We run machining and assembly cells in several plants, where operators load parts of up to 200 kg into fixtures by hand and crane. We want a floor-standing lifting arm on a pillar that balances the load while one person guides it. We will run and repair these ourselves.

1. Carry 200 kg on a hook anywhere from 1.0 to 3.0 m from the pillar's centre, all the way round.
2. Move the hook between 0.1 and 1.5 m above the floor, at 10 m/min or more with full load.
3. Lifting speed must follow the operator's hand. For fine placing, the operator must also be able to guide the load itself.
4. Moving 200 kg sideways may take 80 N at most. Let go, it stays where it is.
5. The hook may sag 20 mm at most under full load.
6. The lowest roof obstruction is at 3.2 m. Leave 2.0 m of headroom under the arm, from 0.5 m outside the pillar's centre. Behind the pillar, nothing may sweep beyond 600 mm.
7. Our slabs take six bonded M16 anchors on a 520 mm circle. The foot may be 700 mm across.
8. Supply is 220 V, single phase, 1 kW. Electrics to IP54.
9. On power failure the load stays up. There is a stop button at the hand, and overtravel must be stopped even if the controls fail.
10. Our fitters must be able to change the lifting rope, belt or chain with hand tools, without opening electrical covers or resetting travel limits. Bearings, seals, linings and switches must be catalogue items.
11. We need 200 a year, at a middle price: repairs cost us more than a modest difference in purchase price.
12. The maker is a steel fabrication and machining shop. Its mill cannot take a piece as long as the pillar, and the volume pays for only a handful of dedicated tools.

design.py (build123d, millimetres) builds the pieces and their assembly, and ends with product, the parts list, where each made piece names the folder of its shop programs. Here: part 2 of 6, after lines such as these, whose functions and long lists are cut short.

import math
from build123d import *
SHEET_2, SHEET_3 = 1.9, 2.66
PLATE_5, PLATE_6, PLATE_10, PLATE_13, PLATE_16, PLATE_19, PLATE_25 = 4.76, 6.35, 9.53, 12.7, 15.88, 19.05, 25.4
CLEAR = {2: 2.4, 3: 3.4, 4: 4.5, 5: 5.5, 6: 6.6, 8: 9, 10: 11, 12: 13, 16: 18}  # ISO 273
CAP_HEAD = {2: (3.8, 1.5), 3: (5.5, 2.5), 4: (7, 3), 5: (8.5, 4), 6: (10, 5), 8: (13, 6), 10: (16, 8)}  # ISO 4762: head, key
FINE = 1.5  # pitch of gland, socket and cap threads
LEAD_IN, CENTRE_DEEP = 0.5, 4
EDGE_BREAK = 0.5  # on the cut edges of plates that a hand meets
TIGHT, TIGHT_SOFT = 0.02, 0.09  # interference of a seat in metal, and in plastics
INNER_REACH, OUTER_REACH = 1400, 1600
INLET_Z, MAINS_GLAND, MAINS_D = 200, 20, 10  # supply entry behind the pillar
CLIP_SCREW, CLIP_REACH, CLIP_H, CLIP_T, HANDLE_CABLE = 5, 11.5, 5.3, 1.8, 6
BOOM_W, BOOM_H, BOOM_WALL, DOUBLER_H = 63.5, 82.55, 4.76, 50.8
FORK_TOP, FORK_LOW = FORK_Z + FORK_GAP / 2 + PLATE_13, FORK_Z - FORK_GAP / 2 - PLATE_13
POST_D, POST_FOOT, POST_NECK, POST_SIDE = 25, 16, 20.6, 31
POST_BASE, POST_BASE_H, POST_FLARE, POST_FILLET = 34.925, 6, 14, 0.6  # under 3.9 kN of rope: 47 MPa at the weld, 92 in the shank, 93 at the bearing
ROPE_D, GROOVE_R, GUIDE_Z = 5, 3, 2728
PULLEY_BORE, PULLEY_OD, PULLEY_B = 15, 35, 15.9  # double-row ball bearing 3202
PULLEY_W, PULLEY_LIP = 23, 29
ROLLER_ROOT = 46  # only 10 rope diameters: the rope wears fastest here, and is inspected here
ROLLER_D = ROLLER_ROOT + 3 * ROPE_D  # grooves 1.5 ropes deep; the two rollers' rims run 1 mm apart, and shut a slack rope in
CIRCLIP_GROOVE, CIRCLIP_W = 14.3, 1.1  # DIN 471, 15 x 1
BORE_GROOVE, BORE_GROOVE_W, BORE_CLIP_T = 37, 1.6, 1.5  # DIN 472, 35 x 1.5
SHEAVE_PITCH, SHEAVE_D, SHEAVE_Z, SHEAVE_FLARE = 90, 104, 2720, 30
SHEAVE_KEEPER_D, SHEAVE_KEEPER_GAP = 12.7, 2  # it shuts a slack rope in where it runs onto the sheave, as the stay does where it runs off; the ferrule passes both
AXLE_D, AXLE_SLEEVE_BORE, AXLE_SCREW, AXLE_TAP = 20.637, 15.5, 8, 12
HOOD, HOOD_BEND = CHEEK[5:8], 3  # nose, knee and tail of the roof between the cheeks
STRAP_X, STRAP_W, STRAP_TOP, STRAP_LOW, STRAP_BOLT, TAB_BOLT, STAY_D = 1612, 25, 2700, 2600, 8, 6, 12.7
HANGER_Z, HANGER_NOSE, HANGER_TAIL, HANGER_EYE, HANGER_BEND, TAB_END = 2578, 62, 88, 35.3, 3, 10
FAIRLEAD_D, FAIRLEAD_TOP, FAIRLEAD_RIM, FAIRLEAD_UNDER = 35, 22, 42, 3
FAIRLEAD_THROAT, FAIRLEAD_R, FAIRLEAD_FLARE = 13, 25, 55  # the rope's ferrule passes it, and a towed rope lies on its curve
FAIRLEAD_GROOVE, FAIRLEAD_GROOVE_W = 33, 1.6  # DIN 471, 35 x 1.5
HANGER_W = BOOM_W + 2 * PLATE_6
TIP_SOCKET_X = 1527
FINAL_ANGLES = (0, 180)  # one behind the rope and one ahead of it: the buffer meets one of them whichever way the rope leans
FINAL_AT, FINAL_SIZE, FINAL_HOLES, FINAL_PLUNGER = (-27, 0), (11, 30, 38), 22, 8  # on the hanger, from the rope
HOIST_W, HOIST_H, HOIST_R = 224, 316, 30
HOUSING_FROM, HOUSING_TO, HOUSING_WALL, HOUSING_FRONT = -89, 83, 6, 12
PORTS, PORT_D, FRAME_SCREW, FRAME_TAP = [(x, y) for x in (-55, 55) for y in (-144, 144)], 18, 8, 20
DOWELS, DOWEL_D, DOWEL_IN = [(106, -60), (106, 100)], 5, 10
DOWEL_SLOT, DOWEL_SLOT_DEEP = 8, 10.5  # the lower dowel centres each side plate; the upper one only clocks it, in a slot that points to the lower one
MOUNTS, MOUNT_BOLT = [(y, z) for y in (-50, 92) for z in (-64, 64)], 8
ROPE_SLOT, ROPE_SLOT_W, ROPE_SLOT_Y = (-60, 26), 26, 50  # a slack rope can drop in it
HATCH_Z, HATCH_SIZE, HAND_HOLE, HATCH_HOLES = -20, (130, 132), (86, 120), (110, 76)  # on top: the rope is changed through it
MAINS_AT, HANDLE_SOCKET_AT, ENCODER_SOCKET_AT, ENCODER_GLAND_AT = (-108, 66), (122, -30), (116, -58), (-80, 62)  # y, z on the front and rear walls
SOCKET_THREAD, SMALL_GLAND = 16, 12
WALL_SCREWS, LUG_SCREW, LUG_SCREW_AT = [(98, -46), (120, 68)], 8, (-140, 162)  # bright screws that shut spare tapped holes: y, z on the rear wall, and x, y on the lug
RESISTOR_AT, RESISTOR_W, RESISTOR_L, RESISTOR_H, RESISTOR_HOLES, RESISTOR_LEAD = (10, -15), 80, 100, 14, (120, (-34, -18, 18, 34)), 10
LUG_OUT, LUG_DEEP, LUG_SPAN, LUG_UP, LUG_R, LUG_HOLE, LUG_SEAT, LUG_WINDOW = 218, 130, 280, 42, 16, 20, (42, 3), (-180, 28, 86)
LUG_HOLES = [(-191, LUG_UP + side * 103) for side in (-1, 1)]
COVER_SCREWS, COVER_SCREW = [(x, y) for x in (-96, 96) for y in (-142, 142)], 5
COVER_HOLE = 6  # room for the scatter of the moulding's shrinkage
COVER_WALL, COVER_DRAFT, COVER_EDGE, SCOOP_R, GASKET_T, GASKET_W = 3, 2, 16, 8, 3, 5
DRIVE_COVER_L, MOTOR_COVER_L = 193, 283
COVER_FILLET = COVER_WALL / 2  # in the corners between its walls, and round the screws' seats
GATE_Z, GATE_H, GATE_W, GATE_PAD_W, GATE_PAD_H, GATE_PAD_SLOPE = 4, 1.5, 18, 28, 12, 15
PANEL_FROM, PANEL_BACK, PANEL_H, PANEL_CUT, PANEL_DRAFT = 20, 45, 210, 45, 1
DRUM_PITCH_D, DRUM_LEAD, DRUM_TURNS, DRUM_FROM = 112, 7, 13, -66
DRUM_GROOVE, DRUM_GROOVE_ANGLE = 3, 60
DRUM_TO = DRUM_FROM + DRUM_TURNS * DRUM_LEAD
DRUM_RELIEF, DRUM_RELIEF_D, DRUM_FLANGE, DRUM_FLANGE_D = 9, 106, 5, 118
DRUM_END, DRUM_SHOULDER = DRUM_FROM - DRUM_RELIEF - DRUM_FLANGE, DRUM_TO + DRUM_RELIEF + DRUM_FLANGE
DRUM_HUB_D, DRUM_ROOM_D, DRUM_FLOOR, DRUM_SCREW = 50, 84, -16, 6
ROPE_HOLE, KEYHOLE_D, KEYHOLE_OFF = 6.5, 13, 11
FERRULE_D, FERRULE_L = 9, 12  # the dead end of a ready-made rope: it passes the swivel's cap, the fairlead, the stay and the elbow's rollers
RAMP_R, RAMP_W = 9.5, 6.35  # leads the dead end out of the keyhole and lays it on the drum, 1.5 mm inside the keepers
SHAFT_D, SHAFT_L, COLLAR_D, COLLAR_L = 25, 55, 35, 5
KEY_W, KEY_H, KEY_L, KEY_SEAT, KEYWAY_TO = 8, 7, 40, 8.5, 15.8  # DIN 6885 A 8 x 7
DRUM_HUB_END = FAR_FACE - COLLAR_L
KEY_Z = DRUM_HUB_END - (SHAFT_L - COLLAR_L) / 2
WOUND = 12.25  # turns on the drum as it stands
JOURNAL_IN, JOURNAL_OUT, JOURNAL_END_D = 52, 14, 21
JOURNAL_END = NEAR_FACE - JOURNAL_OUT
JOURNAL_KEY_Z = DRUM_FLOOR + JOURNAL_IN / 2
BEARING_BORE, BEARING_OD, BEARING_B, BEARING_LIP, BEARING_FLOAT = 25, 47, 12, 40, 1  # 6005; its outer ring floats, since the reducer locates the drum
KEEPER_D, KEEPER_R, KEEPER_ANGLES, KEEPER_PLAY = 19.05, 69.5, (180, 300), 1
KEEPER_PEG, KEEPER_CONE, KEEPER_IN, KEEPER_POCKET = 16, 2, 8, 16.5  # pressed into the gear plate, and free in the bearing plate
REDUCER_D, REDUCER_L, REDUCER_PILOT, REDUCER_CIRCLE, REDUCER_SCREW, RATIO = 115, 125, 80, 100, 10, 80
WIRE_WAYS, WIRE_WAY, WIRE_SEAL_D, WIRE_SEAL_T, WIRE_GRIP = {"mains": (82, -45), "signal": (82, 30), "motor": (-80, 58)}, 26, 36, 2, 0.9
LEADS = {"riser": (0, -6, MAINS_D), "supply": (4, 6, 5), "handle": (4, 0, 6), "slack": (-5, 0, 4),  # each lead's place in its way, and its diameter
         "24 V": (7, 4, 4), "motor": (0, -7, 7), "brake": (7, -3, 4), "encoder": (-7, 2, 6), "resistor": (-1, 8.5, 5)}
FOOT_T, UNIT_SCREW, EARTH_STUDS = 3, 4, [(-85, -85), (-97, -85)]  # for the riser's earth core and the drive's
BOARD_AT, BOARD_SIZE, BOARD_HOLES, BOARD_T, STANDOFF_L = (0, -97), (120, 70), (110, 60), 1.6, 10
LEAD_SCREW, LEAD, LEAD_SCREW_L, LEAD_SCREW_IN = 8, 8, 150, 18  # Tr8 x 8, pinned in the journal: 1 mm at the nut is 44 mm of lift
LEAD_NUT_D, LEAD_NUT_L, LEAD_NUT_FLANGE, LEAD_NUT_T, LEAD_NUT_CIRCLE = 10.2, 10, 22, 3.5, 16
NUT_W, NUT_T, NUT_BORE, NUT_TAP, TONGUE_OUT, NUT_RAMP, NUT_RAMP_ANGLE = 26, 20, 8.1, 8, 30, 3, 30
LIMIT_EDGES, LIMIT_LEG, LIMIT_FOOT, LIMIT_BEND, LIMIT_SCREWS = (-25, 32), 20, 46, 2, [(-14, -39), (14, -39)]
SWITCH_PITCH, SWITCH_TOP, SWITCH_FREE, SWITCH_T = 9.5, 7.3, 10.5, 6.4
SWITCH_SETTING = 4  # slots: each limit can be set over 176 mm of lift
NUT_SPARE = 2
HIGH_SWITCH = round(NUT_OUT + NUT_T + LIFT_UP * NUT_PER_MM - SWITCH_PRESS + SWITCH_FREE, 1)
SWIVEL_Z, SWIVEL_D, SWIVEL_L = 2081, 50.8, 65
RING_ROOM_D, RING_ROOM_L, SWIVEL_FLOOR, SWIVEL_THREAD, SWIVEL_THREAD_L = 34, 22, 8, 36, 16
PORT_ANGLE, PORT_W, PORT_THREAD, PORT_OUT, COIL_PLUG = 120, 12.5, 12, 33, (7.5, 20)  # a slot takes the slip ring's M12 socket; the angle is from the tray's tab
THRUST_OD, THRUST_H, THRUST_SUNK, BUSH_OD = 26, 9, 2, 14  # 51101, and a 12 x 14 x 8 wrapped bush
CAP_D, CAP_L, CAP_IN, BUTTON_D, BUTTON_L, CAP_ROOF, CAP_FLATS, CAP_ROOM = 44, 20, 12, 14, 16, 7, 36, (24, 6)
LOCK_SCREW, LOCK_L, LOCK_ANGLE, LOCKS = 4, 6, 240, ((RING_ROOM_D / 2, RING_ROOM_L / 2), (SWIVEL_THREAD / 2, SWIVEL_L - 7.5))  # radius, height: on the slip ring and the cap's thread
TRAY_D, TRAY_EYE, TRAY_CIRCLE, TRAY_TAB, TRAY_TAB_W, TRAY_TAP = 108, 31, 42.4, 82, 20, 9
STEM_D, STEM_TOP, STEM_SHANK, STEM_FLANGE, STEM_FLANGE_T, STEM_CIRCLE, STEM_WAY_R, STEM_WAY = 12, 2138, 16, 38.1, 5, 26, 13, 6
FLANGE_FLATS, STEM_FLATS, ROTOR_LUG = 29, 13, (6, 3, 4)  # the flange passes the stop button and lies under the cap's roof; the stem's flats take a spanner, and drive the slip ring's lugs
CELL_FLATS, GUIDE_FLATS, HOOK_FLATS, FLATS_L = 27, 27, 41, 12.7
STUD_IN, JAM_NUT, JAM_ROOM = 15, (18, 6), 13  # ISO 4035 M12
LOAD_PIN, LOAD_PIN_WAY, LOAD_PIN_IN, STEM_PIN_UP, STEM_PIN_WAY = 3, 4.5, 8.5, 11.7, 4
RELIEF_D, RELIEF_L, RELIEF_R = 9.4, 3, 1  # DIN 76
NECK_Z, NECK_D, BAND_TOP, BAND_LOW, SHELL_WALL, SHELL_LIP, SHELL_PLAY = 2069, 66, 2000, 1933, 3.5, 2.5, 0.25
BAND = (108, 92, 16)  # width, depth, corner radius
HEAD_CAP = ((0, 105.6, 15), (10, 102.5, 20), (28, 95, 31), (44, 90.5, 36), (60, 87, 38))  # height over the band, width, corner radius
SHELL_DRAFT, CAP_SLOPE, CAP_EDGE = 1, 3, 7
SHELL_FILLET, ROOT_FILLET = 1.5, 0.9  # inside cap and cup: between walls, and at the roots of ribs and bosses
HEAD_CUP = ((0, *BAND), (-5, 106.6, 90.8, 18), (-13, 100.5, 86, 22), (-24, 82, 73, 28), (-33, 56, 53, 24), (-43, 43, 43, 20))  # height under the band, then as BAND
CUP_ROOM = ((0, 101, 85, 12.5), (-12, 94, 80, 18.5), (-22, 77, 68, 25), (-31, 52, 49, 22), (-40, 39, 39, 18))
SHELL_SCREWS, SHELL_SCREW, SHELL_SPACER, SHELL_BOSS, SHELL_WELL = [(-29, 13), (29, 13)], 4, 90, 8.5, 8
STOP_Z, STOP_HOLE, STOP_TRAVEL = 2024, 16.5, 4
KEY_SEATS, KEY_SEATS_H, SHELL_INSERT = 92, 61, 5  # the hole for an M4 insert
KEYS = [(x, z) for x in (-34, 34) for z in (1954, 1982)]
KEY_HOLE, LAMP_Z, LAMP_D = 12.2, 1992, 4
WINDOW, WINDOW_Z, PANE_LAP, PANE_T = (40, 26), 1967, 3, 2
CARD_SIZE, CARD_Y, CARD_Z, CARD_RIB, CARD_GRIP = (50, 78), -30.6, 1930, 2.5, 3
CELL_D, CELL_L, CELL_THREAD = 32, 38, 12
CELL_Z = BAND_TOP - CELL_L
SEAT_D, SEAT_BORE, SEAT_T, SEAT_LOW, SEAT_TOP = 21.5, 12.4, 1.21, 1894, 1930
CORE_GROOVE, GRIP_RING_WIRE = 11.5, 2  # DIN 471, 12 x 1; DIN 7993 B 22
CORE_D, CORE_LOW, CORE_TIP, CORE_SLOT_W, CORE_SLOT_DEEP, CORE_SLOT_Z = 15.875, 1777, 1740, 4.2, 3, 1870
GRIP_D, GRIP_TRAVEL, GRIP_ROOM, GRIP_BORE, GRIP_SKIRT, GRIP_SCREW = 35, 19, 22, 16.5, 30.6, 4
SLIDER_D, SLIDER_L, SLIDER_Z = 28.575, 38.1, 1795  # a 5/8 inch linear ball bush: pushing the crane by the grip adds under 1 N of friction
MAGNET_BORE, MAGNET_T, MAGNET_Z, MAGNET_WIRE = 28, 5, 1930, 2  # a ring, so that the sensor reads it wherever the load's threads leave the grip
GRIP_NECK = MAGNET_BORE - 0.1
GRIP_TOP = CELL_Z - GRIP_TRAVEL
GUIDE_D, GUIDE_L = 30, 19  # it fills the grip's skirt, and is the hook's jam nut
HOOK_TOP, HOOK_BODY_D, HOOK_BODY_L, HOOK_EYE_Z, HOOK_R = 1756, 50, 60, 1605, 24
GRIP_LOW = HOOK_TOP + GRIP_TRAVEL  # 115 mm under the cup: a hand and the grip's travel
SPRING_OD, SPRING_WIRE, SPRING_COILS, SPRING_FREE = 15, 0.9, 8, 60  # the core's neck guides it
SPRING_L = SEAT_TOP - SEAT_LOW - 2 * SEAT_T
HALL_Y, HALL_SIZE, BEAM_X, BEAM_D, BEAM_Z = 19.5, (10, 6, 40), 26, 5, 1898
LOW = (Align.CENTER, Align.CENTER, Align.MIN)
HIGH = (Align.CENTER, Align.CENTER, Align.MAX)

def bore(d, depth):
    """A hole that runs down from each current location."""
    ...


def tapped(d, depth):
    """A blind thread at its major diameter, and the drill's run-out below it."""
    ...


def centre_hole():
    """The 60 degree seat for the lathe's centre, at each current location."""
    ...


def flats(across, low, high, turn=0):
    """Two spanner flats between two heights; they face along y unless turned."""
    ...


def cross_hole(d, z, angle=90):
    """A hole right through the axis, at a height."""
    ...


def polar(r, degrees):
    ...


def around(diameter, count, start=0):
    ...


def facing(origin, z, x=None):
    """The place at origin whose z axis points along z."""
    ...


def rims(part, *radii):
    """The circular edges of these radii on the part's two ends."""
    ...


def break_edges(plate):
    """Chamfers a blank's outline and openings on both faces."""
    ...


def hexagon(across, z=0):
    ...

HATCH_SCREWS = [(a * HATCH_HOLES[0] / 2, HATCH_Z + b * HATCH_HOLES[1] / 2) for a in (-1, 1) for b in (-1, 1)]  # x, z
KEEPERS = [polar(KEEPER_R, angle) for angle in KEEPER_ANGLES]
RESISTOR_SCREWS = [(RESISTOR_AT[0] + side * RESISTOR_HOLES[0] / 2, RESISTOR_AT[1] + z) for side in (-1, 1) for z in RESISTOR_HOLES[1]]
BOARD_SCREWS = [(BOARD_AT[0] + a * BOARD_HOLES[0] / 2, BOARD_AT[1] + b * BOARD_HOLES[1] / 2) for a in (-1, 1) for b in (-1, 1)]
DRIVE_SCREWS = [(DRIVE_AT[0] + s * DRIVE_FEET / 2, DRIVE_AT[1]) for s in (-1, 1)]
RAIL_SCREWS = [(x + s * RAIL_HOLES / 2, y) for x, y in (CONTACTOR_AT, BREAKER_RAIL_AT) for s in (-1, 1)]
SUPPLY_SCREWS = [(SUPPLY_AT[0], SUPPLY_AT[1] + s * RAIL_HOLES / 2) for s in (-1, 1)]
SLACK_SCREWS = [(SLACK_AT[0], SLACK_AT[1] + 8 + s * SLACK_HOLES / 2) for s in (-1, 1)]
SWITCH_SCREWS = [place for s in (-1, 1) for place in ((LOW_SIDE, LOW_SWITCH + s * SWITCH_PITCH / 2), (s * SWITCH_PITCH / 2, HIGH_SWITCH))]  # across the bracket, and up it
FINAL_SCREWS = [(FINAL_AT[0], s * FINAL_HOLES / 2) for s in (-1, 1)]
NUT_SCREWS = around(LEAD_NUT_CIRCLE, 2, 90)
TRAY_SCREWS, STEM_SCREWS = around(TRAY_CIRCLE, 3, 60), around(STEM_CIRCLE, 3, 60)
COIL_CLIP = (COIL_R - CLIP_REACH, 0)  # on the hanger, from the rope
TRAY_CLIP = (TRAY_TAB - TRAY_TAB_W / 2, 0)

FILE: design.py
def make_tip_hood():
    """Its knee is at the origin, on its upper face."""
    (run, fall), _, (tail, _) = [(x - HOOD[1][0], z - HOOD[1][1]) for x, z in HOOD]
    slope = math.atan2(-fall, run)
    inner = (-SHEET_3 * math.tan(slope / 2), -SHEET_3)
    with BuildPart() as hood:
        with BuildSketch(Plane.XZ) as side:
            Polygon((tail, 0), (tail, -SHEET_3), inner, (run - SHEET_3 * math.sin(slope), fall - SHEET_3 * math.cos(slope)), (run, fall), (0, 0), align=None)
            fillet(side.vertices().sort_by_distance((0, 0))[0], HOOD_BEND + SHEET_3)
            fillet(side.vertices().sort_by_distance(inner)[0], HOOD_BEND)
        extrude(amount=BOOM_W / 2, both=True)
    return hood.part


def make_sheave_keeper():
    with BuildPart() as bar:
        Cylinder(SHEAVE_KEEPER_D / 2, BOOM_W)
    return bar.part


def make_roller_post():
    seat = GUIDE_Z - PULLEY_B / 2 - FORK_TOP
    groove = seat + PULLEY_B
    with BuildPart() as post:
        with BuildSketch(Plane.XZ) as half:
            Polygon((0, 1 - PLATE_13), (POST_FOOT / 2 - 0.6, 1 - PLATE_13), (POST_FOOT / 2 - 0.1, 1.5 - PLATE_13), (POST_FOOT / 2 - 0.1, 0), (POST_BASE / 2, 0), (POST_BASE / 2, POST_BASE_H),
                    (POST_D / 2, POST_FLARE), (POST_D / 2, seat - 7), (POST_NECK / 2, seat - 4), (POST_NECK / 2, seat), (PULLEY_BORE / 2, seat),
                    (PULLEY_BORE / 2, groove), (CIRCLIP_GROOVE / 2, groove), (CIRCLIP_GROOVE / 2, groove + CIRCLIP_W), (PULLEY_BORE / 2, groove + CIRCLIP_W),
                    (PULLEY_BORE / 2, groove + 3), (PULLEY_BORE / 2 - LEAD_IN, groove + 3 + LEAD_IN), (0, groove + 3 + LEAD_IN), align=None)
            fillet(half.vertices().sort_by_distance((PULLEY_BORE / 2, seat))[0], POST_FILLET)
            fillet(half.vertices().sort_by_distance((POST_D / 2, POST_FLARE))[0], POST_BASE_H)
        revolve(axis=Axis.Z)
    return post.part


def pulley(outside, root, seat):
    """A rope pulley with a round-bottomed, flared groove, and a bearing seat between a lip and a circlip."""
    middle, (a, b) = root / 2 + GROOVE_R, polar(GROOVE_R, SHEAVE_FLARE)
    mouth = a + (outside / 2 + 1 - middle + b) * math.tan(math.radians(SHEAVE_FLARE))
    with BuildPart() as wheel:
        Cylinder(outside / 2, PULLEY_W)
        Hole(PULLEY_LIP / 2)
        with Locations(facing((0, 0, -PULLEY_W / 2), (0, 0, -1))):
            bore(seat, (PULLEY_W + PULLEY_B) / 2)
        with Locations((0, 0, -PULLEY_B / 2)):
            bore(BORE_GROOVE, BORE_GROOVE_W)
        chamfer(rims(wheel, outside / 2, seat / 2), LEAD_IN)
        with BuildSketch(Plane.XZ):
            with BuildLine():
                Polyline((middle - b, a), (outside / 2 + 1, mouth), (outside / 2 + 1, -mouth), (middle - b, -a))
                ThreePointArc((middle - b, -a), (root / 2, 0), (middle - b, a))
            make_face()
        revolve(axis=Axis.Z, mode=Mode.SUBTRACT)
    return wheel.part


def make_guide_roller():
    return pulley(ROLLER_D, ROLLER_ROOT, PULLEY_OD - TIGHT_SOFT)


def make_tip_sheave():
    return pulley(SHEAVE_D, SHEAVE_PITCH - ROPE_D, PULLEY_OD - TIGHT)


def make_sheave_axle():
    with BuildPart() as axle:
        Cylinder(AXLE_D / 2, (BOOM_W - PULLEY_B) / 2, align=LOW)
        Cylinder(PULLEY_BORE / 2, BOOM_W - 0.2, align=LOW)
        chamfer(rims(axle, AXLE_D / 2, PULLEY_BORE / 2), LEAD_IN)
        with Locations((0, 0, BOOM_W - 0.2), facing((0, 0, 0), (0, 0, -1))):
            tapped(AXLE_SCREW, AXLE_TAP)
    return axle.part


def make_axle_sleeve():
    with BuildPart() as sleeve:
        Cylinder(AXLE_D / 2, (BOOM_W - PULLEY_B) / 2, align=LOW)
        Hole(AXLE_SLEEVE_BORE / 2)
        chamfer(rims(sleeve, AXLE_D / 2), LEAD_IN)
    return sleeve.part


def make_rope_stay():
    with BuildPart() as stay:
        Cylinder(STAY_D / 2, BOOM_W, align=LOW)
        Hole((STRAP_BOLT + 0.4) / 2)
        chamfer(rims(stay, STAY_D / 2), LEAD_IN)
    return stay.part


def make_hanger_strap():
    drop = STRAP_TOP - STRAP_LOW
    with BuildPart() as strap:
        with BuildSketch():
            with Locations((0, -drop / 2)):
                RectangleRounded(STRAP_W, drop + STRAP_W, 3)
        extrude(amount=SHEET_3)
        Hole(CLEAR[STRAP_BOLT] / 2)
        with Locations((0, -drop)):
            Hole(CLEAR[TAB_BOLT] / 2)
    return strap.part


def hanger_floor():
    """The coil hanger's flat part, about the rope."""
    half = HANGER_W / 2 - SHEET_3 - HANGER_BEND
    with BuildSketch() as floor:
        Polygon((-HANGER_TAIL, -15), (-30, -half), (HANGER_NOSE - 20, -half), (HANGER_NOSE, -15), (HANGER_NOSE, 15), (HANGER_NOSE - 20, half), (-30, half), (-HANGER_TAIL, 15), align=None)
        fillet(floor.vertices(), 6)
        Circle(HANGER_EYE / 2, mode=Mode.SUBTRACT)
        with Locations((TIP_SOCKET_X - OUTER_REACH, 0)):
            Circle((SOCKET_THREAD + 0.2) / 2, mode=Mode.SUBTRACT)
        with Locations(COIL_CLIP):
            Circle(CLEAR[CLIP_SCREW] / 2, mode=Mode.SUBTRACT)
        with Locations(*[Rot(0, 0, angle) for angle in FINAL_ANGLES]):
            with Locations(FINAL_AT):
                Circle(CLEAR[FINAL_PLUNGER] / 2, mode=Mode.SUBTRACT)
            with Locations(*FINAL_SCREWS):
                Circle(CLEAR[3] / 2, mode=Mode.SUBTRACT)
    return floor.sketch


def make_coil_hanger():
    eye = STRAP_LOW - HANGER_Z
    with BuildPart() as hanger:
        extrude(hanger_floor(), amount=SHEET_3)
        with BuildSketch(Plane.YZ.offset(STRAP_X - OUTER_REACH)):
            RectangleRounded(HANGER_W, 4 * eye, HANGER_BEND + SHEET_3, align=(Align.CENTER, Align.MIN))
            with Locations((0, SHEET_3)):
                RectangleRounded(HANGER_W - 2 * SHEET_3, 4 * eye, HANGER_BEND, align=(Align.CENTER, Align.MIN), mode=Mode.SUBTRACT)
            Rectangle(2 * HANGER_W, 2 * (eye + TAB_END), mode=Mode.INTERSECT)
            Rectangle(HANGER_W - 2 * (HANGER_BEND + SHEET_3), 4 * SHEET_3, mode=Mode.SUBTRACT)
        extrude(amount=STRAP_W / 2, both=True)
        with Locations(facing((STRAP_X - OUTER_REACH, 0, eye), (0, 1, 0))):
            Hole(CLEAR[TAB_BOLT] / 2)
    return hanger.part


def make_fairlead():
    r, throat, clip = FAIRLEAD_D / 2, FAIRLEAD_THROAT / 2, SHEET_3 + 0.1
    back, up = polar(FAIRLEAD_R, FAIRLEAD_FLARE)
    mouth, waist = (throat + FAIRLEAD_R - back, -FAIRLEAD_UNDER), (throat, up - FAIRLEAD_UNDER)
    with BuildPart() as fairlead:
        with BuildSketch(Plane.XZ):
            with BuildLine():
                Polyline(mouth, (FAIRLEAD_RIM / 2 - 1, -FAIRLEAD_UNDER), (FAIRLEAD_RIM / 2, 1 - FAIRLEAD_UNDER), (FAIRLEAD_RIM / 2, 0), (r, 0),
                         (r, clip), (FAIRLEAD_GROOVE / 2, clip), (FAIRLEAD_GROOVE / 2, clip + FAIRLEAD_GROOVE_W), (r, clip + FAIRLEAD_GROOVE_W),
                         (r, FAIRLEAD_TOP - 1), (r - 1, FAIRLEAD_TOP), (throat + 1, FAIRLEAD_TOP), (throat, FAIRLEAD_TOP - 3), waist)
                RadiusArc(waist, mouth, -FAIRLEAD_R)
            make_face()
        revolve(axis=Axis.Z)
    return fairlead.part


# ================================================================ hoist
def housing_section():
    with BuildSketch() as room:
        with Locations(((HOUSING_WALL - HOUSING_FRONT) / 2, 0)):
            RectangleRounded(HOIST_W - HOUSING_WALL - HOUSING_FRONT, HOIST_H - 2 * HOUSING_WALL, HOIST_R - HOUSING_WALL)
        with Locations(*[(x, y + math.copysign(PORT_D / 2, y)) for x, y in PORTS]):
            SlotCenterToCenter(PORT_D, PORT_D, rotation=90, mode=Mode.SUBTRACT)  # screw ports
    with BuildSketch() as section:
        RectangleRounded(HOIST_W, HOIST_H, HOIST_R)
        add(room.sketch, mode=Mode.SUBTRACT)
    return section.sketch


FRONT_TAPS = [*[(at, MOUNT_BOLT) for at in MOUNTS], (MAINS_AT, MAINS_GLAND), (HANDLE_SOCKET_AT, SOCKET_THREAD)]
REAR_TAPS = [*[(at, UNIT_SCREW) for at in RESISTOR_SCREWS + WALL_SCREWS], (ENCODER_SOCKET_AT, SOCKET_THREAD), (ENCODER_GLAND_AT, SMALL_GLAND)]


def make_hoist_housing():
    with BuildPart() as housing:
        extrude(housing_section().moved(Pos(0, 0, HOUSING_FROM)), amount=HOUSING_TO - HOUSING_FROM)
        chamfer([edge for end in housing.faces().filter_by(Axis.Z) for edge in end.outer_wire().edges()], EDGE_BREAK)
        for z, way in ((HOUSING_FROM, -1), (HOUSING_TO, 1)):
            with Locations(*[facing((x, y, z), (0, 0, way)) for x, y in PORTS]):
                tapped(FRAME_SCREW, FRAME_TAP)
            with Locations(*[facing((x, y, z), (0, 0, way)) for x, y in DOWELS]):
                bore(DOWEL_D, DOWEL_IN)
                bore(DOWEL_D - 0.2, DOWEL_IN + 2)
        with BuildSketch(Plane.YZ.offset(HOIST_W / 2)):
            with Locations((ROPE_SLOT_Y, sum(ROPE_SLOT) / 2)):
                SlotCenterToCenter(ROPE_SLOT[1] - ROPE_SLOT[0], ROPE_SLOT_W, rotation=90)
        extrude(amount=-HOUSING_FRONT, mode=Mode.SUBTRACT)
        with BuildSketch(Plane.XZ.offset(-HOIST_H / 2)):
            with Locations((0, HATCH_Z)):
                SlotOverall(*HAND_HOLE[::-1], rotation=90)
        extrude(amount=HOUSING_WALL, mode=Mode.SUBTRACT)
        with Locations(*[facing((x, HOIST_H / 2, z), (0, 1, 0)) for x, z in HATCH_SCREWS]):
            tapped(UNIT_SCREW, 10)
        for side, holes in ((1, FRONT_TAPS), (-1, [*REAR_TAPS, (RESISTOR_AT, RESISTOR_LEAD)])):
            for (y, z), d in holes:
                with Locations(facing((side * HOIST_W / 2, y, z), (side, 0, 0))):
                    bore(d, HOUSING_FRONT + 4)
    return housing.part


def make_hatch():
    with BuildPart() as hatch:
        with BuildSketch():
            RectangleRounded(*HATCH_SIZE, 10)
        extrude(amount=SHEET_2)
        with GridLocations(*HATCH_HOLES, 2, 2):
            Hole(CLEAR[UNIT_SCREW] / 2)
    return hatch.part


def wire_seal(*leads):
    """A membrane over a wire way; it is stretched round these leads."""
    with BuildPart() as seal:
        Cylinder(WIRE_SEAL_D / 2, WIRE_SEAL_T, align=LOW)
        for x, y, d in [LEADS[name] for name in leads]:
            with Locations((x, y)):
                Hole(WIRE_GRIP * d / 2)
    return seal.part


def make_mains_seal():
    return wire_seal("riser", "supply")


def make_signal_seal():
    return wire_seal("handle", "slack")


def make_drive_seal():
    return wire_seal("24 V", "motor", "brake", "encoder", "resistor")


def make_supply_seal():
    return wire_seal("supply")


def make_motor_seal():
    return wire_seal("24 V", "motor", "brake", "encoder")


def side_plate_holes(ways):
    """What both side plates of the hoist have."""
    for places, d in ((PORTS, CLEAR[FRAME_SCREW]), (DOWELS[:1], DOWEL_D), (COVER_SCREWS, COVER_SCREW), ([WIRE_WAYS[way] for way in ways], WIRE_WAY)):
        with Locations(*places):
            Hole(d / 2)


def dowel_slot(z):
    """On a side plate's inner face."""
    with BuildSketch(Plane.XY.offset(z)) as slot:
        with Locations(DOWELS[1]):
            SlotOverall(DOWEL_SLOT, DOWEL_D, rotation=90)
    return slot.sketch


def make_bearing_plate():
    with BuildPart() as plate:  # its inner face is on top
        with BuildSketch():
            RectangleRounded(HOIST_W, HOIST_H, HOIST_R)
        extrude(amount=PLATE_16)
        chamfer(plate.edges().group_by(Axis.Z)[-1], EDGE_BREAK)
        side_plate_holes(WIRE_WAYS)
        extrude(dowel_slot(PLATE_16), amount=-DOWEL_SLOT_DEEP, mode=Mode.SUBTRACT)
        Hole(BEARING_LIP / 2)
        with Locations((0, 0, PLATE_16)):
            bore(BEARING_OD, BEARING_B + BEARING_FLOAT)  # H7
            with Locations(*KEEPERS):
                bore(KEEPER_POCKET, KEEPER_IN)
        chamfer(rims(plate, BEARING_OD / 2, KEEPER_POCKET / 2), LEAD_IN)
        with Locations(*DRIVE_SCREWS, *RAIL_SCREWS, *LIMIT_SCREWS, *EARTH_STUDS):
            Hole(UNIT_SCREW / 2)  # M4
        with Locations(*BOARD_SCREWS):
            Hole(3 / 2)  # M3
    return plate.part


def make_gear_plate():
    with BuildPart() as plate:  # its inner face is on z = 0
        with BuildSketch():
            RectangleRounded(HOIST_W, HOIST_H, HOIST_R)
            with Locations((LUG_DEEP / 2 - LUG_OUT, LUG_UP)):
                RectangleRounded(LUG_DEEP, LUG_SPAN, LUG_R)  # the lug by which the hoist is lifted or hung
            with Locations((LUG_WINDOW[0], LUG_UP)):
                RectangleRounded(*LUG_WINDOW[1:], 6, mode=Mode.SUBTRACT)
        extrude(amount=PLATE_13)
        break_edges(plate)
        side_plate_holes(("mains", "motor"))
        extrude(dowel_slot(0), amount=DOWEL_SLOT_DEEP, mode=Mode.SUBTRACT)
        Hole(REDUCER_PILOT / 2)
        with Locations(*around(REDUCER_CIRCLE, 4, 45)):
            Hole(CLEAR[REDUCER_SCREW] / 2)
        with Locations(*SUPPLY_SCREWS, *SLACK_SCREWS):
            Hole(UNIT_SCREW / 2)  # M4
        with Locations(LUG_SCREW_AT):
            Hole(LUG_SCREW / 2)  # M8
        with Locations(*[facing((x, y, 0), (0, 0, -1)) for x, y in KEEPERS]):
            bore(KEEPER_PEG, KEEPER_IN)
        with Locations(*[facing((x, y, 0), (0, 0, -1)) for x, y in LUG_HOLES]):
            bore(LUG_HOLE, PLATE_13)
            bore(*LUG_SEAT)
        chamfer(rims(plate, LUG_HOLE / 2, LUG_SEAT[0] / 2), EDGE_BREAK)
    return plate.part


def scoops(inset, z):
    """The four corner channels that lead to a cover's screws."""
    with BuildSketch(Plane.XY.offset(z)) as corners:
        with Locations(*[(x + math.copysign(HOIST_R - SCOOP_R, x), y + math.copysign(HOIST_R - SCOOP_R, y)) for x, y in COVER_SCREWS]):
            RectangleRounded(2 * (HOIST_R + inset), 2 * (HOIST_R + inset), SCOOP_R + inset)
    return corners.sketch


def gate_wedge(high):
    """The gate pad's outline, carried on past the wall."""
    narrow = GATE_PAD_W / 2 - high * math.tan(math.radians(GATE_PAD_SLOPE))
    with BuildPart() as wedge:
        with BuildSketch(Plane.YZ):
            Polygon((-GATE_PAD_W / 2, 0), (GATE_PAD_W / 2, 0), (narrow, high), (-narrow, high), align=None)
        extrude(amount=HOIST_W)
    return wedge.part


def gate_pad():
    """It has draft both ways from its ridge."""
    wall, draft = HOIST_W / 2, math.tan(math.radians(COVER_DRAFT))
    ridge = wall + GATE_Z * draft
    with BuildPart() as pad:
        with BuildSketch(Plane.XZ):
            Polygon((wall - COVER_WALL, 0), (wall, 0), (ridge, GATE_Z), (ridge - GATE_H * math.tan(math.radians(PANEL_DRAFT)), GATE_Z + GATE_H),
                    (wall - GATE_PAD_H * draft, GATE_PAD_H), (wall - COVER_WALL, GATE_PAD_H), align=None)
        extrude(amount=GATE_PAD_W, both=True)
        add(gate_wedge(GATE_PAD_H), mode=Mode.INTERSECT)
    return pad.part


def cover_body(length, inset):
    """A cover's outside, or, with an inset of one wall, the room in it."""
    sunk = PANEL_FROM * math.tan(math.radians(COVER_DRAFT))
    with BuildPart() as body:
        with BuildSketch():
            RectangleRounded(HOIST_W - 2 * inset, HOIST_H - 2 * inset, HOIST_R - inset)
        extrude(amount=length - inset, taper=COVER_DRAFT)
        fillet(body.edges().group_by(Axis.Z)[-1], COVER_EDGE - inset)
        top, wide = length - PANEL_BACK - inset, HOIST_W - 2 * (inset + sunk)
        for z, high in ((PANEL_FROM - 10, PANEL_H), (top - PANEL_CUT, PANEL_H - 10), (top, PANEL_H - 2 * PANEL_CUT)):  # raised panels front and rear
            with BuildSketch(Plane.XY.offset(z)):
                Rectangle(wide - 2 * (z - PANEL_FROM) * math.tan(math.radians(PANEL_DRAFT)), high - 2 * inset)
        loft(ruled=True)
        extrude(scoops(inset, 0 if inset else COVER_WALL), amount=length, taper=-PANEL_DRAFT, mode=Mode.SUBTRACT)
        if inset:
            fillet(body.edges(Select.NEW).filter_by_position(Axis.Z, COVER_WALL, length), COVER_FILLET)
        else:
            seats = body.faces().filter_by(Axis.Z).group_by(Axis.Z)[1]
            fillet(seats.edges() - body.edges(Select.NEW), COVER_FILLET)
            add(gate_pad())
    return body.part


def cover(length):
    with BuildPart() as shell:
        add(cover_body(length, 0))
        add(cover_body(length, COVER_WALL), mode=Mode.SUBTRACT)
        with Locations(*[(x, y, COVER_WALL) for x, y in COVER_SCREWS]):
            bore(COVER_HOLE, COVER_WALL)
    return shell.part


def make_drive_cover():
    return cover(DRIVE_COVER_L)


def make_motor_cover():
    return cover(MOTOR_COVER_L)


def make_cover_gasket():
    with BuildSketch() as opening:
        RectangleRounded(HOIST_W - 2 * GASKET_W, HOIST_H - 2 * GASKET_W, HOIST_R - GASKET_W)
        add(scoops(GASKET_W, 0), mode=Mode.SUBTRACT)
    with BuildPart() as gasket:
        with BuildSketch():
            RectangleRounded(HOIST_W, HOIST_H, HOIST_R)
            add(scoops(0, 0), mode=Mode.SUBTRACT)  # the strip runs inside the screws
            add(opening.sketch, mode=Mode.SUBTRACT)
        extrude(amount=GASKET_T)
    return gasket.part


ROPE_HOLE_Z = DRUM_FROM - DRUM_RELIEF / 2
ROPE_START = 90 + 360 * (WOUND % 1)  # where the groove begins, so that the rope leaves at the top
RAMP_X = -ROPE_HOLE / 2 - RAMP_R  # the ramp's curve touches the keyhole's end and the drum's face
RAMP_AT = (RAMP_X, -math.sqrt((DRUM_RELIEF_D / 2 - RAMP_R) ** 2 - RAMP_X ** 2), ROPE_HOLE_Z)
RAMP_SWEEP = 90 + math.degrees(math.atan(RAMP_AT[0] / RAMP_AT[1]))


def make_drum():
    barrel, relief, flange = DRUM_PITCH_D / 2, DRUM_RELIEF_D / 2, DRUM_FLANGE_D / 2
    root, mouth = barrel - ROPE_D / 2, DRUM_GROOVE / 2 + (ROPE_D / 2 + 0.5) * math.tan(math.radians(DRUM_GROOVE_ANGLE / 2))
    with BuildPart() as turn:  # one turn of the left-hand rope groove
        with BuildLine():
            Helix(DRUM_LEAD, DRUM_LEAD, barrel, lefthand=True)
        with BuildSketch(Plane.XZ):
            Polygon((root, -DRUM_GROOVE / 2), (barrel + 0.5, -mouth), (barrel + 0.5, mouth), (root, DRUM_GROOVE / 2), align=None)
        sweep(is_frenet=True)
    with BuildPart() as drum:
        with Locations((0, 0, DRUM_FROM)):
            Cylinder(barrel, DRUM_TO - DRUM_FROM, align=LOW)
        for k in range(-1, DRUM_TURNS + 1):
            add(turn.part.moved(Pos(0, 0, DRUM_FROM + k * DRUM_LEAD) * Rot(0, 0, ROPE_START)), mode=Mode.SUBTRACT)
        with BuildSketch(Plane.XZ):
            Polygon((0, DRUM_END), (flange - 1, DRUM_END), (flange, DRUM_END + 1), (flange, DRUM_END + DRUM_FLANGE), (relief, DRUM_END + DRUM_FLANGE), (relief, DRUM_SHOULDER - DRUM_FLANGE),
                    (flange, DRUM_SHOULDER - DRUM_FLANGE), (flange, DRUM_SHOULDER - 1), (flange - 1, DRUM_SHOULDER), (DRUM_HUB_D / 2, DRUM_SHOULDER), (DRUM_HUB_D / 2, DRUM_HUB_END - 1),
                    (DRUM_HUB_D / 2 - 1, DRUM_HUB_END), (0, DRUM_HUB_END), align=None)
        revolve(axis=Axis.Z)
        with BuildSketch(Plane.XZ):
            Polygon((0, DRUM_END), (DRUM_ROOM_D / 2, DRUM_END), (DRUM_ROOM_D / 2, DRUM_FLOOR), (SHAFT_D / 2 + LEAD_IN, DRUM_FLOOR), (SHAFT_D / 2, DRUM_FLOOR + LEAD_IN),
                    (SHAFT_D / 2, DRUM_HUB_END - LEAD_IN), (SHAFT_D / 2 + LEAD_IN, DRUM_HUB_END), (0, DRUM_HUB_END), align=None)
        revolve(axis=Axis.Z, mode=Mode.SUBTRACT)
        with Locations((0, 0, DRUM_FLOOR)):
            Box(KEYWAY_TO, KEY_W, DRUM_HUB_END - DRUM_FLOOR, align=(Align.MIN, Align.CENTER, Align.MIN), mode=Mode.SUBTRACT)
        with Locations(facing((DRUM_HUB_D / 2, 0, KEY_Z), (1, 0, 0))):
            bore(DRUM_SCREW, DRUM_HUB_D / 2)  # M6
        with BuildSketch(Plane.XZ.offset(flange)):  # a keyhole takes the ferrule at the rope's dead end
            with Locations((KEYHOLE_OFF / 2, ROPE_HOLE_Z)):
                SlotCenterToCenter(KEYHOLE_OFF, ROPE_HOLE)
            with Locations((KEYHOLE_OFF, ROPE_HOLE_Z)):
                Circle(KEYHOLE_D / 2)
        extrude(amount=-flange / 2, mode=Mode.SUBTRACT)
        with BuildSketch(Plane(RAMP_AT, (1, 0, 0), (0, -1, 0))):
            with Locations((RAMP_R + RAMP_W, 0)):
                SlotOverall(2 * RAMP_W, RAMP_W)
        revolve(axis=Axis(RAMP_AT, (0, 0, -1)), revolution_arc=RAMP_SWEEP, mode=Mode.SUBTRACT)
    return drum.part


def key_seat(z):
    with BuildSketch(Plane.YZ.offset(KEY_SEAT)) as seat:
        with Locations((0, z)):
            SlotOverall(KEY_L, KEY_W, rotation=90)
    return seat.sketch

def make_drum_journal():
    seat, end, nose = HOUSING_FROM - BEARING_B - 1, JOURNAL_END_D / 2, DRUM_FLOOR + JOURNAL_IN
    with BuildPart() as journal:
        with BuildSketch(Plane.XZ):
            Polygon((0, JOURNAL_END), (end - 1, JOURNAL_END), (end, JOURNAL_END + 1), (end, seat - 2), (BEARING_BORE / 2, seat), (BEARING_BORE / 2, HOUSING_FROM),
                    (COLLAR_D / 2 - 2, HOUSING_FROM), (COLLAR_D / 2, HOUSING_FROM + 2), (COLLAR_D / 2, DRUM_FLOOR), ((SHAFT_D + TIGHT) / 2, DRUM_FLOOR),
                    ((SHAFT_D + TIGHT) / 2, nose - 2), ((SHAFT_D + TIGHT) / 2 - 0.7, nose), (0, nose), align=None)
        revolve(axis=Axis.Z)
        with Locations(facing((0, 0, JOURNAL_END), (0, 0, -1))):
            bore(LEAD_SCREW, LEAD_SCREW_IN)
            bore(LEAD_SCREW - 0.2, LEAD_SCREW_IN + 2)
        cross_hole(LOAD_PIN, JOURNAL_END + JOURNAL_OUT / 2, 0)
        extrude(key_seat(JOURNAL_KEY_Z), amount=KEY_H, mode=Mode.SUBTRACT)
    return journal.part


KEEPER_L = HOUSING_TO - HOUSING_FROM - KEEPER_PLAY


def make_rope_keeper():
    peg = (KEEPER_PEG + TIGHT_SOFT) / 2
    with BuildPart() as bar:
        Cylinder(KEEPER_D / 2, KEEPER_L)
        Cylinder(peg, KEEPER_L + 2 * (KEEPER_IN - KEEPER_PLAY))
        chamfer(rims(bar, peg), KEEPER_CONE)
    return bar.part


def make_limit_nut():
    """It carries the brass nut, rides on the lead screw's crests, and is kept from turning by the bracket's slot; its ramps lift the low switches' rollers."""
    side, ramp = NUT_W / 2, NUT_RAMP / math.tan(math.radians(NUT_RAMP_ANGLE))
    with BuildPart() as nut:
        with BuildSketch():
            with Locations((0, NUT_W / 2)):
                RectangleRounded(NUT_W, NUT_W / 2 + TONGUE_OUT, 2, align=(Align.CENTER, Align.MAX))
        extrude(amount=NUT_T)
        with BuildSketch(Plane.XZ):
            Polygon((side - NUT_RAMP, 0), (side, 0), (side, ramp), align=None)
            Polygon((side, NUT_T - ramp), (side, NUT_T), (side - NUT_RAMP, NUT_T), align=None)
        extrude(amount=TONGUE_OUT, both=True, mode=Mode.SUBTRACT)
        with Locations((0, 0, NUT_T)):
            CounterBoreHole(NUT_BORE / 2, (LEAD_NUT_D + 0.1) / 2, LEAD_NUT_L + 0.5)
            with Locations(*NUT_SCREWS):
                tapped(3, NUT_TAP)
    return nut.part


LIMIT_SLOT = (NUT_W + 0.4, JOURNAL_OUT + NUT_SPARE, HIGH_SWITCH - SWITCH_TOP)  # width, from, to
LIMIT_TOP = round(HIGH_SWITCH + 8)


def make_limit_bracket():
    with BuildPart() as bracket:
        with BuildSketch(Plane.YZ.offset(LIMIT_EDGES[0])) as angle:
            Polygon((-LIMIT_FOOT, 0), (-LIMIT_LEG, 0), (-LIMIT_LEG, LIMIT_TOP), (-LIMIT_LEG - SHEET_2, LIMIT_TOP), (-LIMIT_LEG - SHEET_2, SHEET_2), (-LIMIT_FOOT, SHEET_2), align=None)
            fillet(angle.vertices().sort_by_distance((-LIMIT_LEG, 0))[0], LIMIT_BEND + SHEET_2)
            fillet(angle.vertices().sort_by_distance((-LIMIT_LEG - SHEET_2, SHEET_2))[0], LIMIT_BEND)
        extrude(amount=LIMIT_EDGES[1] - LIMIT_EDGES[0])
        with Locations(*LIMIT_SCREWS):
            Hole(CLEAR[UNIT_SCREW] / 2)
        with Locations((0, -LIMIT_LEG, LIMIT_SLOT[1])):
            Box(LIMIT_SLOT[0], 4 * SHEET_2, LIMIT_SLOT[2] - LIMIT_SLOT[1], align=LOW, mode=Mode.SUBTRACT)
        with BuildSketch(Plane.XZ.offset(LIMIT_LEG)):
            with Locations(*SWITCH_SCREWS):
                SlotCenterToCenter(SWITCH_SETTING, CLEAR[2], rotation=90)
        extrude(amount=SHEET_2, mode=Mode.SUBTRACT)
    return bracket.part


def make_control_board():
    with BuildPart() as board:
        Box(*BOARD_SIZE, BOARD_T, align=LOW)
        with GridLocations(*BOARD_HOLES, 2, 2):
            Hole(3.2 / 2)
    return board.part


# ================================================================ handle
BEARING_SEAT = RING_ROOM_L + SWIVEL_FLOOR  # over the swivel body's lower end
STEM_NUT_Z = SWIVEL_Z + BEARING_SEAT + THRUST_H
STEM_PIN_Z, STEM_PIN_ANGLE = STEM_NUT_Z + STEM_PIN_UP, PORT_ANGLE - 90
CELL_PINS, HOOK_PIN_Z = (BAND_TOP - LOAD_PIN_IN, CELL_Z + LOAD_PIN_IN), HOOK_TOP - LOAD_PIN_IN


def make_swivel_body():
    with BuildPart() as body:
        Cylinder(SWIVEL_D / 2, SWIVEL_L, align=LOW)
        chamfer(rims(body, SWIVEL_D / 2), LEAD_IN)
        with Locations((0, 0, SWIVEL_L)):
            bore(SWIVEL_THREAD, SWIVEL_THREAD_L)  # M36 x 1.5
            bore(SWIVEL_THREAD - FINE, SWIVEL_L - BEARING_SEAT - THRUST_SUNK)
            bore(THRUST_OD + 0.5, SWIVEL_L - BEARING_SEAT)
            bore(BUSH_OD, SWIVEL_L)
        with Locations(facing((0, 0, 0), (0, 0, -1))):
            bore(RING_ROOM_D, RING_ROOM_L)
        with Locations(*[facing((x, y, 0), (0, 0, -1)) for x, y in TRAY_SCREWS]):
            tapped(UNIT_SCREW, TRAY_TAP)
        with BuildSketch(Plane.YZ):
            SlotCenterToCenter(RING_ROOM_L, PORT_W, rotation=90)
        extrude(amount=SWIVEL_D, mode=Mode.SUBTRACT)
        cross_hole(STEM_PIN_WAY, STEM_PIN_Z - SWIVEL_Z)  # the castle nut's pin is driven and inspected through it
        with Locations(*[facing((*polar(SWIVEL_D / 2, LOCK_ANGLE), z), (*polar(1, LOCK_ANGLE), 0)) for _, z in LOCKS]):
            bore(LOCK_SCREW, SWIVEL_D / 2)  # M4
    return body.part


def make_swivel_cap():
    r, relief = SWIVEL_THREAD / 2, SWIVEL_THREAD / 2 - 1.2
    with BuildPart() as cap:
        with BuildSketch(Plane.XZ):
            Polygon((0, -CAP_IN), (relief, -CAP_IN), (r, 1.2 - CAP_IN), (r, -3), (relief, -3), (relief, 0), (CAP_D / 2, 0), (CAP_D / 2, CAP_L - 2), (CAP_D / 2 - 2, CAP_L), (0, CAP_L), align=None)
        revolve(axis=Axis.Z)
        with Locations(facing((0, 0, -CAP_IN), (0, 0, -1))):
            bore(FERRULE_D + 0.5, CAP_IN + CAP_L)
            bore(BUTTON_D + 0.5, CAP_IN + CAP_L - CAP_ROOF)  # the rope's button bears on the roof
            bore(*CAP_ROOM)  # room for the stem's nut
        flats(CAP_FLATS, CAP_L / 2, CAP_L)
    return cap.part


def make_coil_tray():
    with BuildPart() as tray:
        with BuildSketch():
            Circle(TRAY_D / 2)
            SlotCenterPoint((TRAY_CLIP[0] / 2, 0), TRAY_CLIP, TRAY_TAB_W)
        extrude(amount=SHEET_3)
        Hole(TRAY_EYE / 2)
        with Locations(*TRAY_SCREWS):
            Hole(CLEAR[UNIT_SCREW] / 2)
        with Locations(TRAY_CLIP):
            Hole(CLEAR[CLIP_SCREW] / 2)
    return tray.part


def relief_corners(half):
    """The corners at the roots of a section's thread reliefs."""
    return [v for v in half.vertices() if abs(v.X - RELIEF_D / 2) < 0.01]


def make_swivel_stem():
    r, neck, top, low = STEM_D / 2, RELIEF_D / 2, STEM_TOP - NECK_Z, BAND_TOP + JAM_ROOM - NECK_Z  # M12 at both ends
    shank, under, shoulder, end = STEM_SHANK / 2, -SHELL_WALL - STEM_FLANGE_T, SWIVEL_Z - NECK_Z, BAND_TOP - STUD_IN - NECK_Z
    with BuildPart() as stem:
        with BuildSketch(Plane.XZ) as half:
            Polygon((0, end), (r - 1.2, end), (r, end + 1.2), (r, low - RELIEF_L), (neck, low - RELIEF_L), (neck, low), (shank, low), (shank, under), (STEM_FLANGE / 2, under), (STEM_FLANGE / 2, -SHELL_WALL),
                    (shank, -SHELL_WALL), (shank, shoulder), (r, shoulder), (r, top - 1.2), (r - 1.2, top), (0, top), align=None)
            fillet(relief_corners(half), RELIEF_R)
        revolve(axis=Axis.Z)
        with Locations((0, 0, top), facing((0, 0, end), (0, 0, -1))):
            centre_hole()
        with Locations(*STEM_SCREWS):
            Hole(3 / 2)  # M3
        with Locations((STEM_WAY_R, 0)):
            Hole(STEM_WAY / 2)
        flats(FLANGE_FLATS, under, -SHELL_WALL)
        flats(STEM_FLATS, 0, shoulder)
        cross_hole(LOAD_PIN, STEM_PIN_Z - NECK_Z, STEM_PIN_ANGLE)
        cross_hole(LOAD_PIN_WAY, CELL_PINS[0] - NECK_Z)
    return stem.part


BAND_H = BAND_TOP - BAND_LOW
BAND_IN = BAND_H * math.tan(math.radians(SHELL_DRAFT))  # by so much the band narrows upward
FRONT = Pos(0, -BAND[1] / 2, 0) * Rot(90 - SHELL_DRAFT, 0, 0)  # the band's front face: y runs up from its lower edge
STOP_PLACE = Pos(0, BAND_IN - BAND[1] / 2, 0) * Rot(90 - CAP_SLOPE, 0, 0) * Pos(0, STOP_Z - BAND_TOP, 0)  # on the cap
RECESS = SHELL_LIP + SHELL_PLAY
BOSS_Z = SHELL_SPACER - BAND_H  # over the cap's rim: two spacers reach from there to the cup
HALL_Z = MAGNET_Z - HALL_SIZE[2] / 2


def shell_body(rows):
    """A smooth body through rounded rectangles (z, width, depth, radius)."""
    with BuildPart() as body:
        for z, *sizes in rows:
            with BuildSketch(Plane.XY.offset(z)):
                RectangleRounded(*sizes)
        loft()
    return body.part


def band_outline(inset, z=0):
    with BuildSketch(Plane.XY.offset(z)) as outline:
        RectangleRounded(BAND[0] - 2 * inset, BAND[1] - 2 * inset, BAND[2] - inset)
    return outline.sketch


def drafted(d, length, sense=1):
    """A boss or a core pin, d across at the origin, that widens along z (1) or against it (-1)."""
    wide = d / 2 + length * math.tan(math.radians(SHELL_DRAFT))
    return Solid.make_cone(d / 2, wide, length, Plane((0, 0, 0), z_dir=(0, 0, sense)))


def board_ribs(z, sense):
    """Two ribs behind a shell's front wall, with their tips at z; their notches take the board's corners."""
    with BuildPart() as ribs:
        with BuildSketch(Plane.XY.offset(z)):
            with Locations(*[(side * CARD_SIZE[0] / 2, CARD_Y + BOARD_T + CARD_RIB) for side in (-1, 1)]):
                Rectangle(CARD_RIB, BAND[1] / 4, align=(Align.CENTER, Align.MAX))
        extrude(amount=sense * BAND_H, taper=-SHELL_DRAFT)
        with Locations((0, CARD_Y + BOARD_T / 2, z)):
            Box(CARD_SIZE[0] + SHELL_PLAY, BOARD_T + SHELL_PLAY, 2 * CARD_GRIP, mode=Mode.SUBTRACT)
    return ribs.part


def head_cap_body(inset):
    """The cap's outside, or, with an inset of one wall, the room in it."""
    shoulder = HEAD_CAP[-1][0] - inset
    rows = [(min(z, shoulder), w - 2 * inset, BAND[1] - 2 * (inset + BAND_IN + min(z, shoulder) * math.tan(math.radians(CAP_SLOPE))), r - inset) for z, w, r in HEAD_CAP]
    with BuildPart() as body:
        add(shell_body(rows))
        fillet(body.faces().sort_by(Axis.Z)[-1].edges(), CAP_EDGE - inset)
        with BuildSketch(Plane.XY.offset(shoulder)):
            Circle(NECK_D / 2 - inset)
        extrude(amount=NECK_Z - BAND_TOP - HEAD_CAP[-1][0], taper=SHELL_DRAFT)
    return body.part


def head_cap_moulding():
    top, roof = NECK_Z - BAND_TOP, HEAD_CAP[-1][0] - 2.5
    with BuildPart() as room:
        add(head_cap_body(SHELL_WALL))
        fillet(room.faces().sort_by(Axis.Z)[-1].edges(), SHELL_FILLET)
        add(board_ribs(CARD_Z + CARD_SIZE[1] + SHELL_PLAY - CARD_GRIP - BAND_TOP, 1), mode=Mode.SUBTRACT)
        fillet([edge for edge in room.edges(Select.NEW) if abs((edge % 0.5).X) < 0.5], ROOT_FILLET)  # along the ribs' flanks
        with Locations(*[(x, y, BOSS_Z) for x, y in SHELL_SCREWS]):
            add(drafted(SHELL_BOSS, top), mode=Mode.SUBTRACT)
        fillet(room.edges(Select.NEW), ROOT_FILLET)
    with BuildPart() as cap:
        add(head_cap_body(0))
        add(room.part, mode=Mode.SUBTRACT)
        extrude(band_outline(BAND_IN + SHELL_WALL / 2 - SHELL_PLAY), amount=RECESS, mode=Mode.SUBTRACT)  # takes the band's lip
        with Locations((0, 0, top)):
            bore(STEM_SHANK + 0.4, top / 2)
            with Locations((STEM_WAY_R, 0)):
                bore(STEM_WAY, top / 2)
            with Locations(*STEM_SCREWS):
                bore(CLEAR[3], top / 2)
        with Locations(*[(x, y, roof) for x, y in SHELL_SCREWS]):
            add(drafted(3.6, roof - BOSS_Z, -1), mode=Mode.SUBTRACT)
    return cap.part


def make_head_cap():
    with BuildPart() as cap:
        add(head_cap_moulding())
        with Locations(STOP_PLACE * Pos(0, 0, 1)):
            bore(STOP_HOLE, 2 * SHELL_WALL)
        with Locations(*[facing((x, y, BOSS_Z), (0, 0, -1)) for x, y in SHELL_SCREWS]):
            bore(SHELL_INSERT, 9)
    return cap.part


def head_band_body():
    with BuildPart() as body:
        extrude(band_outline(0), amount=BAND_H, taper=SHELL_DRAFT)
        extrude(band_outline(BAND_IN + SHELL_WALL / 2, BAND_H), amount=SHELL_LIP)
    return body.part


def head_band_room():
    with BuildPart() as room:
        extrude(band_outline(SHELL_WALL), amount=BAND_H + SHELL_LIP, taper=SHELL_DRAFT)
        extrude(band_outline(SHELL_WALL / 2 - SHELL_PLAY), amount=RECESS)  # takes the cup's lip
        with BuildSketch():  # flat seats for the buttons' nuts
            with Locations((0, SHELL_WALL - BAND[1] / 2)):
                RectangleRounded(KEY_SEATS, BAND[1] / 4, 1.5, align=(Align.CENTER, Align.MIN))
        extrude(amount=KEY_SEATS_H, taper=SHELL_DRAFT)
    return room.part


def make_head_band():
    with BuildPart() as band:
        add(head_band_body())
        add(head_band_room(), mode=Mode.SUBTRACT)
        with Locations(FRONT):
            with Locations((0, WINDOW_Z - BAND_LOW)):
                Box(*WINDOW, 2 * SHELL_WALL, align=HIGH, mode=Mode.SUBTRACT)
                Box(*[size + 2 * (PANE_LAP + SHELL_PLAY) for size in WINDOW], PANE_T, align=HIGH, mode=Mode.SUBTRACT)
            with Locations((0, LAMP_Z - BAND_LOW)):
                bore(LAMP_D, SHELL_WALL + 1)
        with Locations(*[facing((x, -BAND[1] / 2, z - BAND_LOW), (0, -1, 0)) for x, z in KEYS]):
            bore(KEY_HOLE, SHELL_WALL + 2)
    return band.part


def head_cup_body():
    """The cup's outside, with the two wells for its screws."""
    with BuildPart() as body:
        add(shell_body(HEAD_CUP))
        with Locations(*[(x, y, -SHELL_WALL) for x, y in SHELL_SCREWS]):
            add(drafted(SHELL_WELL, BAND_H, -1), mode=Mode.SUBTRACT)
    return body.part


def make_head_cup():
    deep, sensor = -HEAD_CUP[-1][0], (0, HALL_Y + HALL_SIZE[1] / 2)
    with BuildPart() as inserts:
        add(board_ribs(0, -1))
        with Locations(*SHELL_SCREWS):
            add(drafted(SHELL_WELL + 4, deep, -1))
        with Locations((BEAM_X, 0, -26)):
            add(drafted(BEAM_D + 4, deep, -1))
    with BuildPart() as room:
        add(shell_body(CUP_ROOM))
        fillet(room.faces().sort_by(Axis.Z)[0].edges(), SHELL_FILLET)
        add(inserts.part, mode=Mode.SUBTRACT)
        fillet(room.edges(Select.NEW) - room.faces().sort_by(Axis.Z)[-1].edges(), ROOT_FILLET)
        with BuildSketch(Plane.XY.offset(HALL_Z - BAND_LOW + 3)):
            with Locations((0, sensor[1] + 0.75)):
                Rectangle(HALL_SIZE[0] + 4, HALL_SIZE[1] + 3.5)
        extrude(amount=-deep, taper=-SHELL_DRAFT, mode=Mode.SUBTRACT)
    with BuildPart() as cup:
        add(head_cup_body())
        add(room.part, mode=Mode.SUBTRACT)
        with BuildSketch():
            add(band_outline(SHELL_WALL / 2))
            add(band_outline(SHELL_WALL - 0.1), mode=Mode.SUBTRACT)
        extrude(amount=SHELL_LIP)
        Hole((GRIP_D + 1.5) / 2)
        with Locations(*SHELL_SCREWS):
            Hole(CLEAR[SHELL_SCREW] / 2)
        with Locations((*sensor, HALL_Z - BAND_LOW)):
            Box(HALL_SIZE[0] + 0.2, HALL_SIZE[1] + 0.2, deep, align=LOW, mode=Mode.SUBTRACT)
        with BuildSketch(Plane.XY.offset(HALL_Z - BAND_LOW)):  # cored out under the sensor's ledge
            with Locations(sensor):
                Rectangle(HALL_SIZE[0] - 1, HALL_SIZE[1] - 1)
        extrude(amount=-9, taper=SHELL_DRAFT, mode=Mode.SUBTRACT)
        with Locations((BEAM_X, 0, -deep)):
            add(drafted(BEAM_D, deep), mode=Mode.SUBTRACT)
    return cup.part


def make_display_pane():
    with BuildPart() as pane:
        with BuildSketch():
            RectangleRounded(*[size + 2 * PANE_LAP for size in WINDOW], 1)
        extrude(amount=PANE_T)
    return pane.part


def make_handle_board():
    with BuildPart() as board:
        Box(*CARD_SIZE, BOARD_T, align=LOW)
    return board.part


CORE_SLOT_L = 2 * GRIP_TRAVEL + 2


def make_handle_core():
    r, neck, top, tip = CELL_THREAD / 2, RELIEF_D / 2, CELL_Z + STUD_IN - CORE_LOW, CORE_TIP - CORE_LOW  # M12 at both ends
    shoulder, groove = SEAT_LOW - CORE_LOW, SEAT_TOP - CORE_LOW
    with BuildPart() as core:
        with BuildSketch(Plane.XZ) as half:
            Polygon((0, tip), (r - 1.2, tip), (r, tip + 1.2), (r, -RELIEF_L), (neck, -RELIEF_L), (neck, 0), (CORE_D / 2 - LEAD_IN, 0), (CORE_D / 2, LEAD_IN), (CORE_D / 2, shoulder), (r, shoulder),
                    (r, groove), (CORE_GROOVE / 2, groove), (CORE_GROOVE / 2, groove + CIRCLIP_W), (r, groove + CIRCLIP_W), (r, top - 1.2), (r - 1.2, top), (0, top), align=None)
            fillet(relief_corners(half), RELIEF_R)
        revolve(axis=Axis.Z)
        with Locations((0, 0, top)):
            centre_hole()
        with BuildSketch(Plane.XZ.offset(-CORE_D / 2)):
            with Locations((0, CORE_SLOT_Z - CORE_LOW)):
                SlotCenterToCenter(CORE_SLOT_L, CORE_SLOT_W, rotation=90)  # keeps the grip from turning
        extrude(amount=CORE_SLOT_DEEP, mode=Mode.SUBTRACT)
        for z in CELL_PINS[1], HOOK_PIN_Z:
            cross_hole(LOAD_PIN_WAY, z - CORE_LOW)
    return core.part


MAGNET_LOW, MAGNET_CLIP_Z = MAGNET_Z - MAGNET_T / 2, MAGNET_Z + (MAGNET_T + MAGNET_WIRE) / 2
GRIP_RING_Z = SEAT_TOP + math.sqrt(GRIP_RING_WIRE ** 2 - (GRIP_ROOM - SEAT_D) ** 2) / 2  # the wire touches the upper seat's edge


def make_grip():
    long, slider = GRIP_TOP - GRIP_LOW, SLIDER_Z - GRIP_LOW
    with BuildPart() as grip:
        Cylinder(GRIP_D / 2, MAGNET_LOW - GRIP_LOW, align=LOW)
        Cylinder(GRIP_NECK / 2, long, align=LOW)
        with Locations((0, 0, long)):
            bore(GRIP_ROOM, GRIP_TOP - SEAT_LOW)
            bore(GRIP_BORE, long)
        with Locations(facing((0, 0, 0), (0, 0, -1))):
            bore(GRIP_SKIRT, slider)
            bore(SLIDER_D - TIGHT_SOFT, slider + SLIDER_L)
        chamfer(rims(grip, GRIP_D / 2, GRIP_NECK / 2, GRIP_ROOM / 2, GRIP_SKIRT / 2), LEAD_IN)
        with Locations((0, 0, MAGNET_CLIP_Z - GRIP_LOW)):
            Torus(MAGNET_BORE / 2, MAGNET_WIRE / 2, mode=Mode.SUBTRACT)  # DIN 7993 A 28
        with Locations((0, 0, GRIP_RING_Z - GRIP_LOW)):
            Cylinder((GRIP_ROOM + GRIP_RING_WIRE) / 2, GRIP_RING_WIRE, mode=Mode.SUBTRACT)
        with Locations(facing((0, GRIP_D / 2, CORE_SLOT_Z - GRIP_LOW), (0, 1, 0))):
            bore(GRIP_SCREW, GRIP_D / 2)  # M4
    return grip.part


def make_grip_guide():
    with BuildPart() as guide:
        Cylinder(GUIDE_D / 2, GUIDE_L, align=LOW)
        chamfer(rims(guide, GUIDE_D / 2), 1)
        Hole(CELL_THREAD / 2)  # M12
        flats(GUIDE_FLATS, 0, FLATS_L)
    return guide.part


def make_spring_seat():
    with BuildPart() as seat:
        Cylinder(SEAT_D / 2, SEAT_T, align=LOW)
        Hole(SEAT_BORE / 2)
    return seat.part


def make_grip_spring():
    with BuildPart() as spring:
        Cylinder(SPRING_OD / 2, SPRING_L, align=LOW)
        Hole(SPRING_OD / 2 - SPRING_WIRE)
    return spring.part


# ================================================================ bought fasteners
def make_cap_screw(d, length):
    head, key = CAP_HEAD[d]
    with BuildPart() as screw:
        Cylinder(head / 2, d, align=LOW)
        Cylinder(d / 2, length, align=HIGH)
        chamfer(rims(screw, head / 2, d / 2), d / 10)
        extrude(hexagon(key, d), amount=-0.55 * d, mode=Mode.SUBTRACT)
    return screw.part
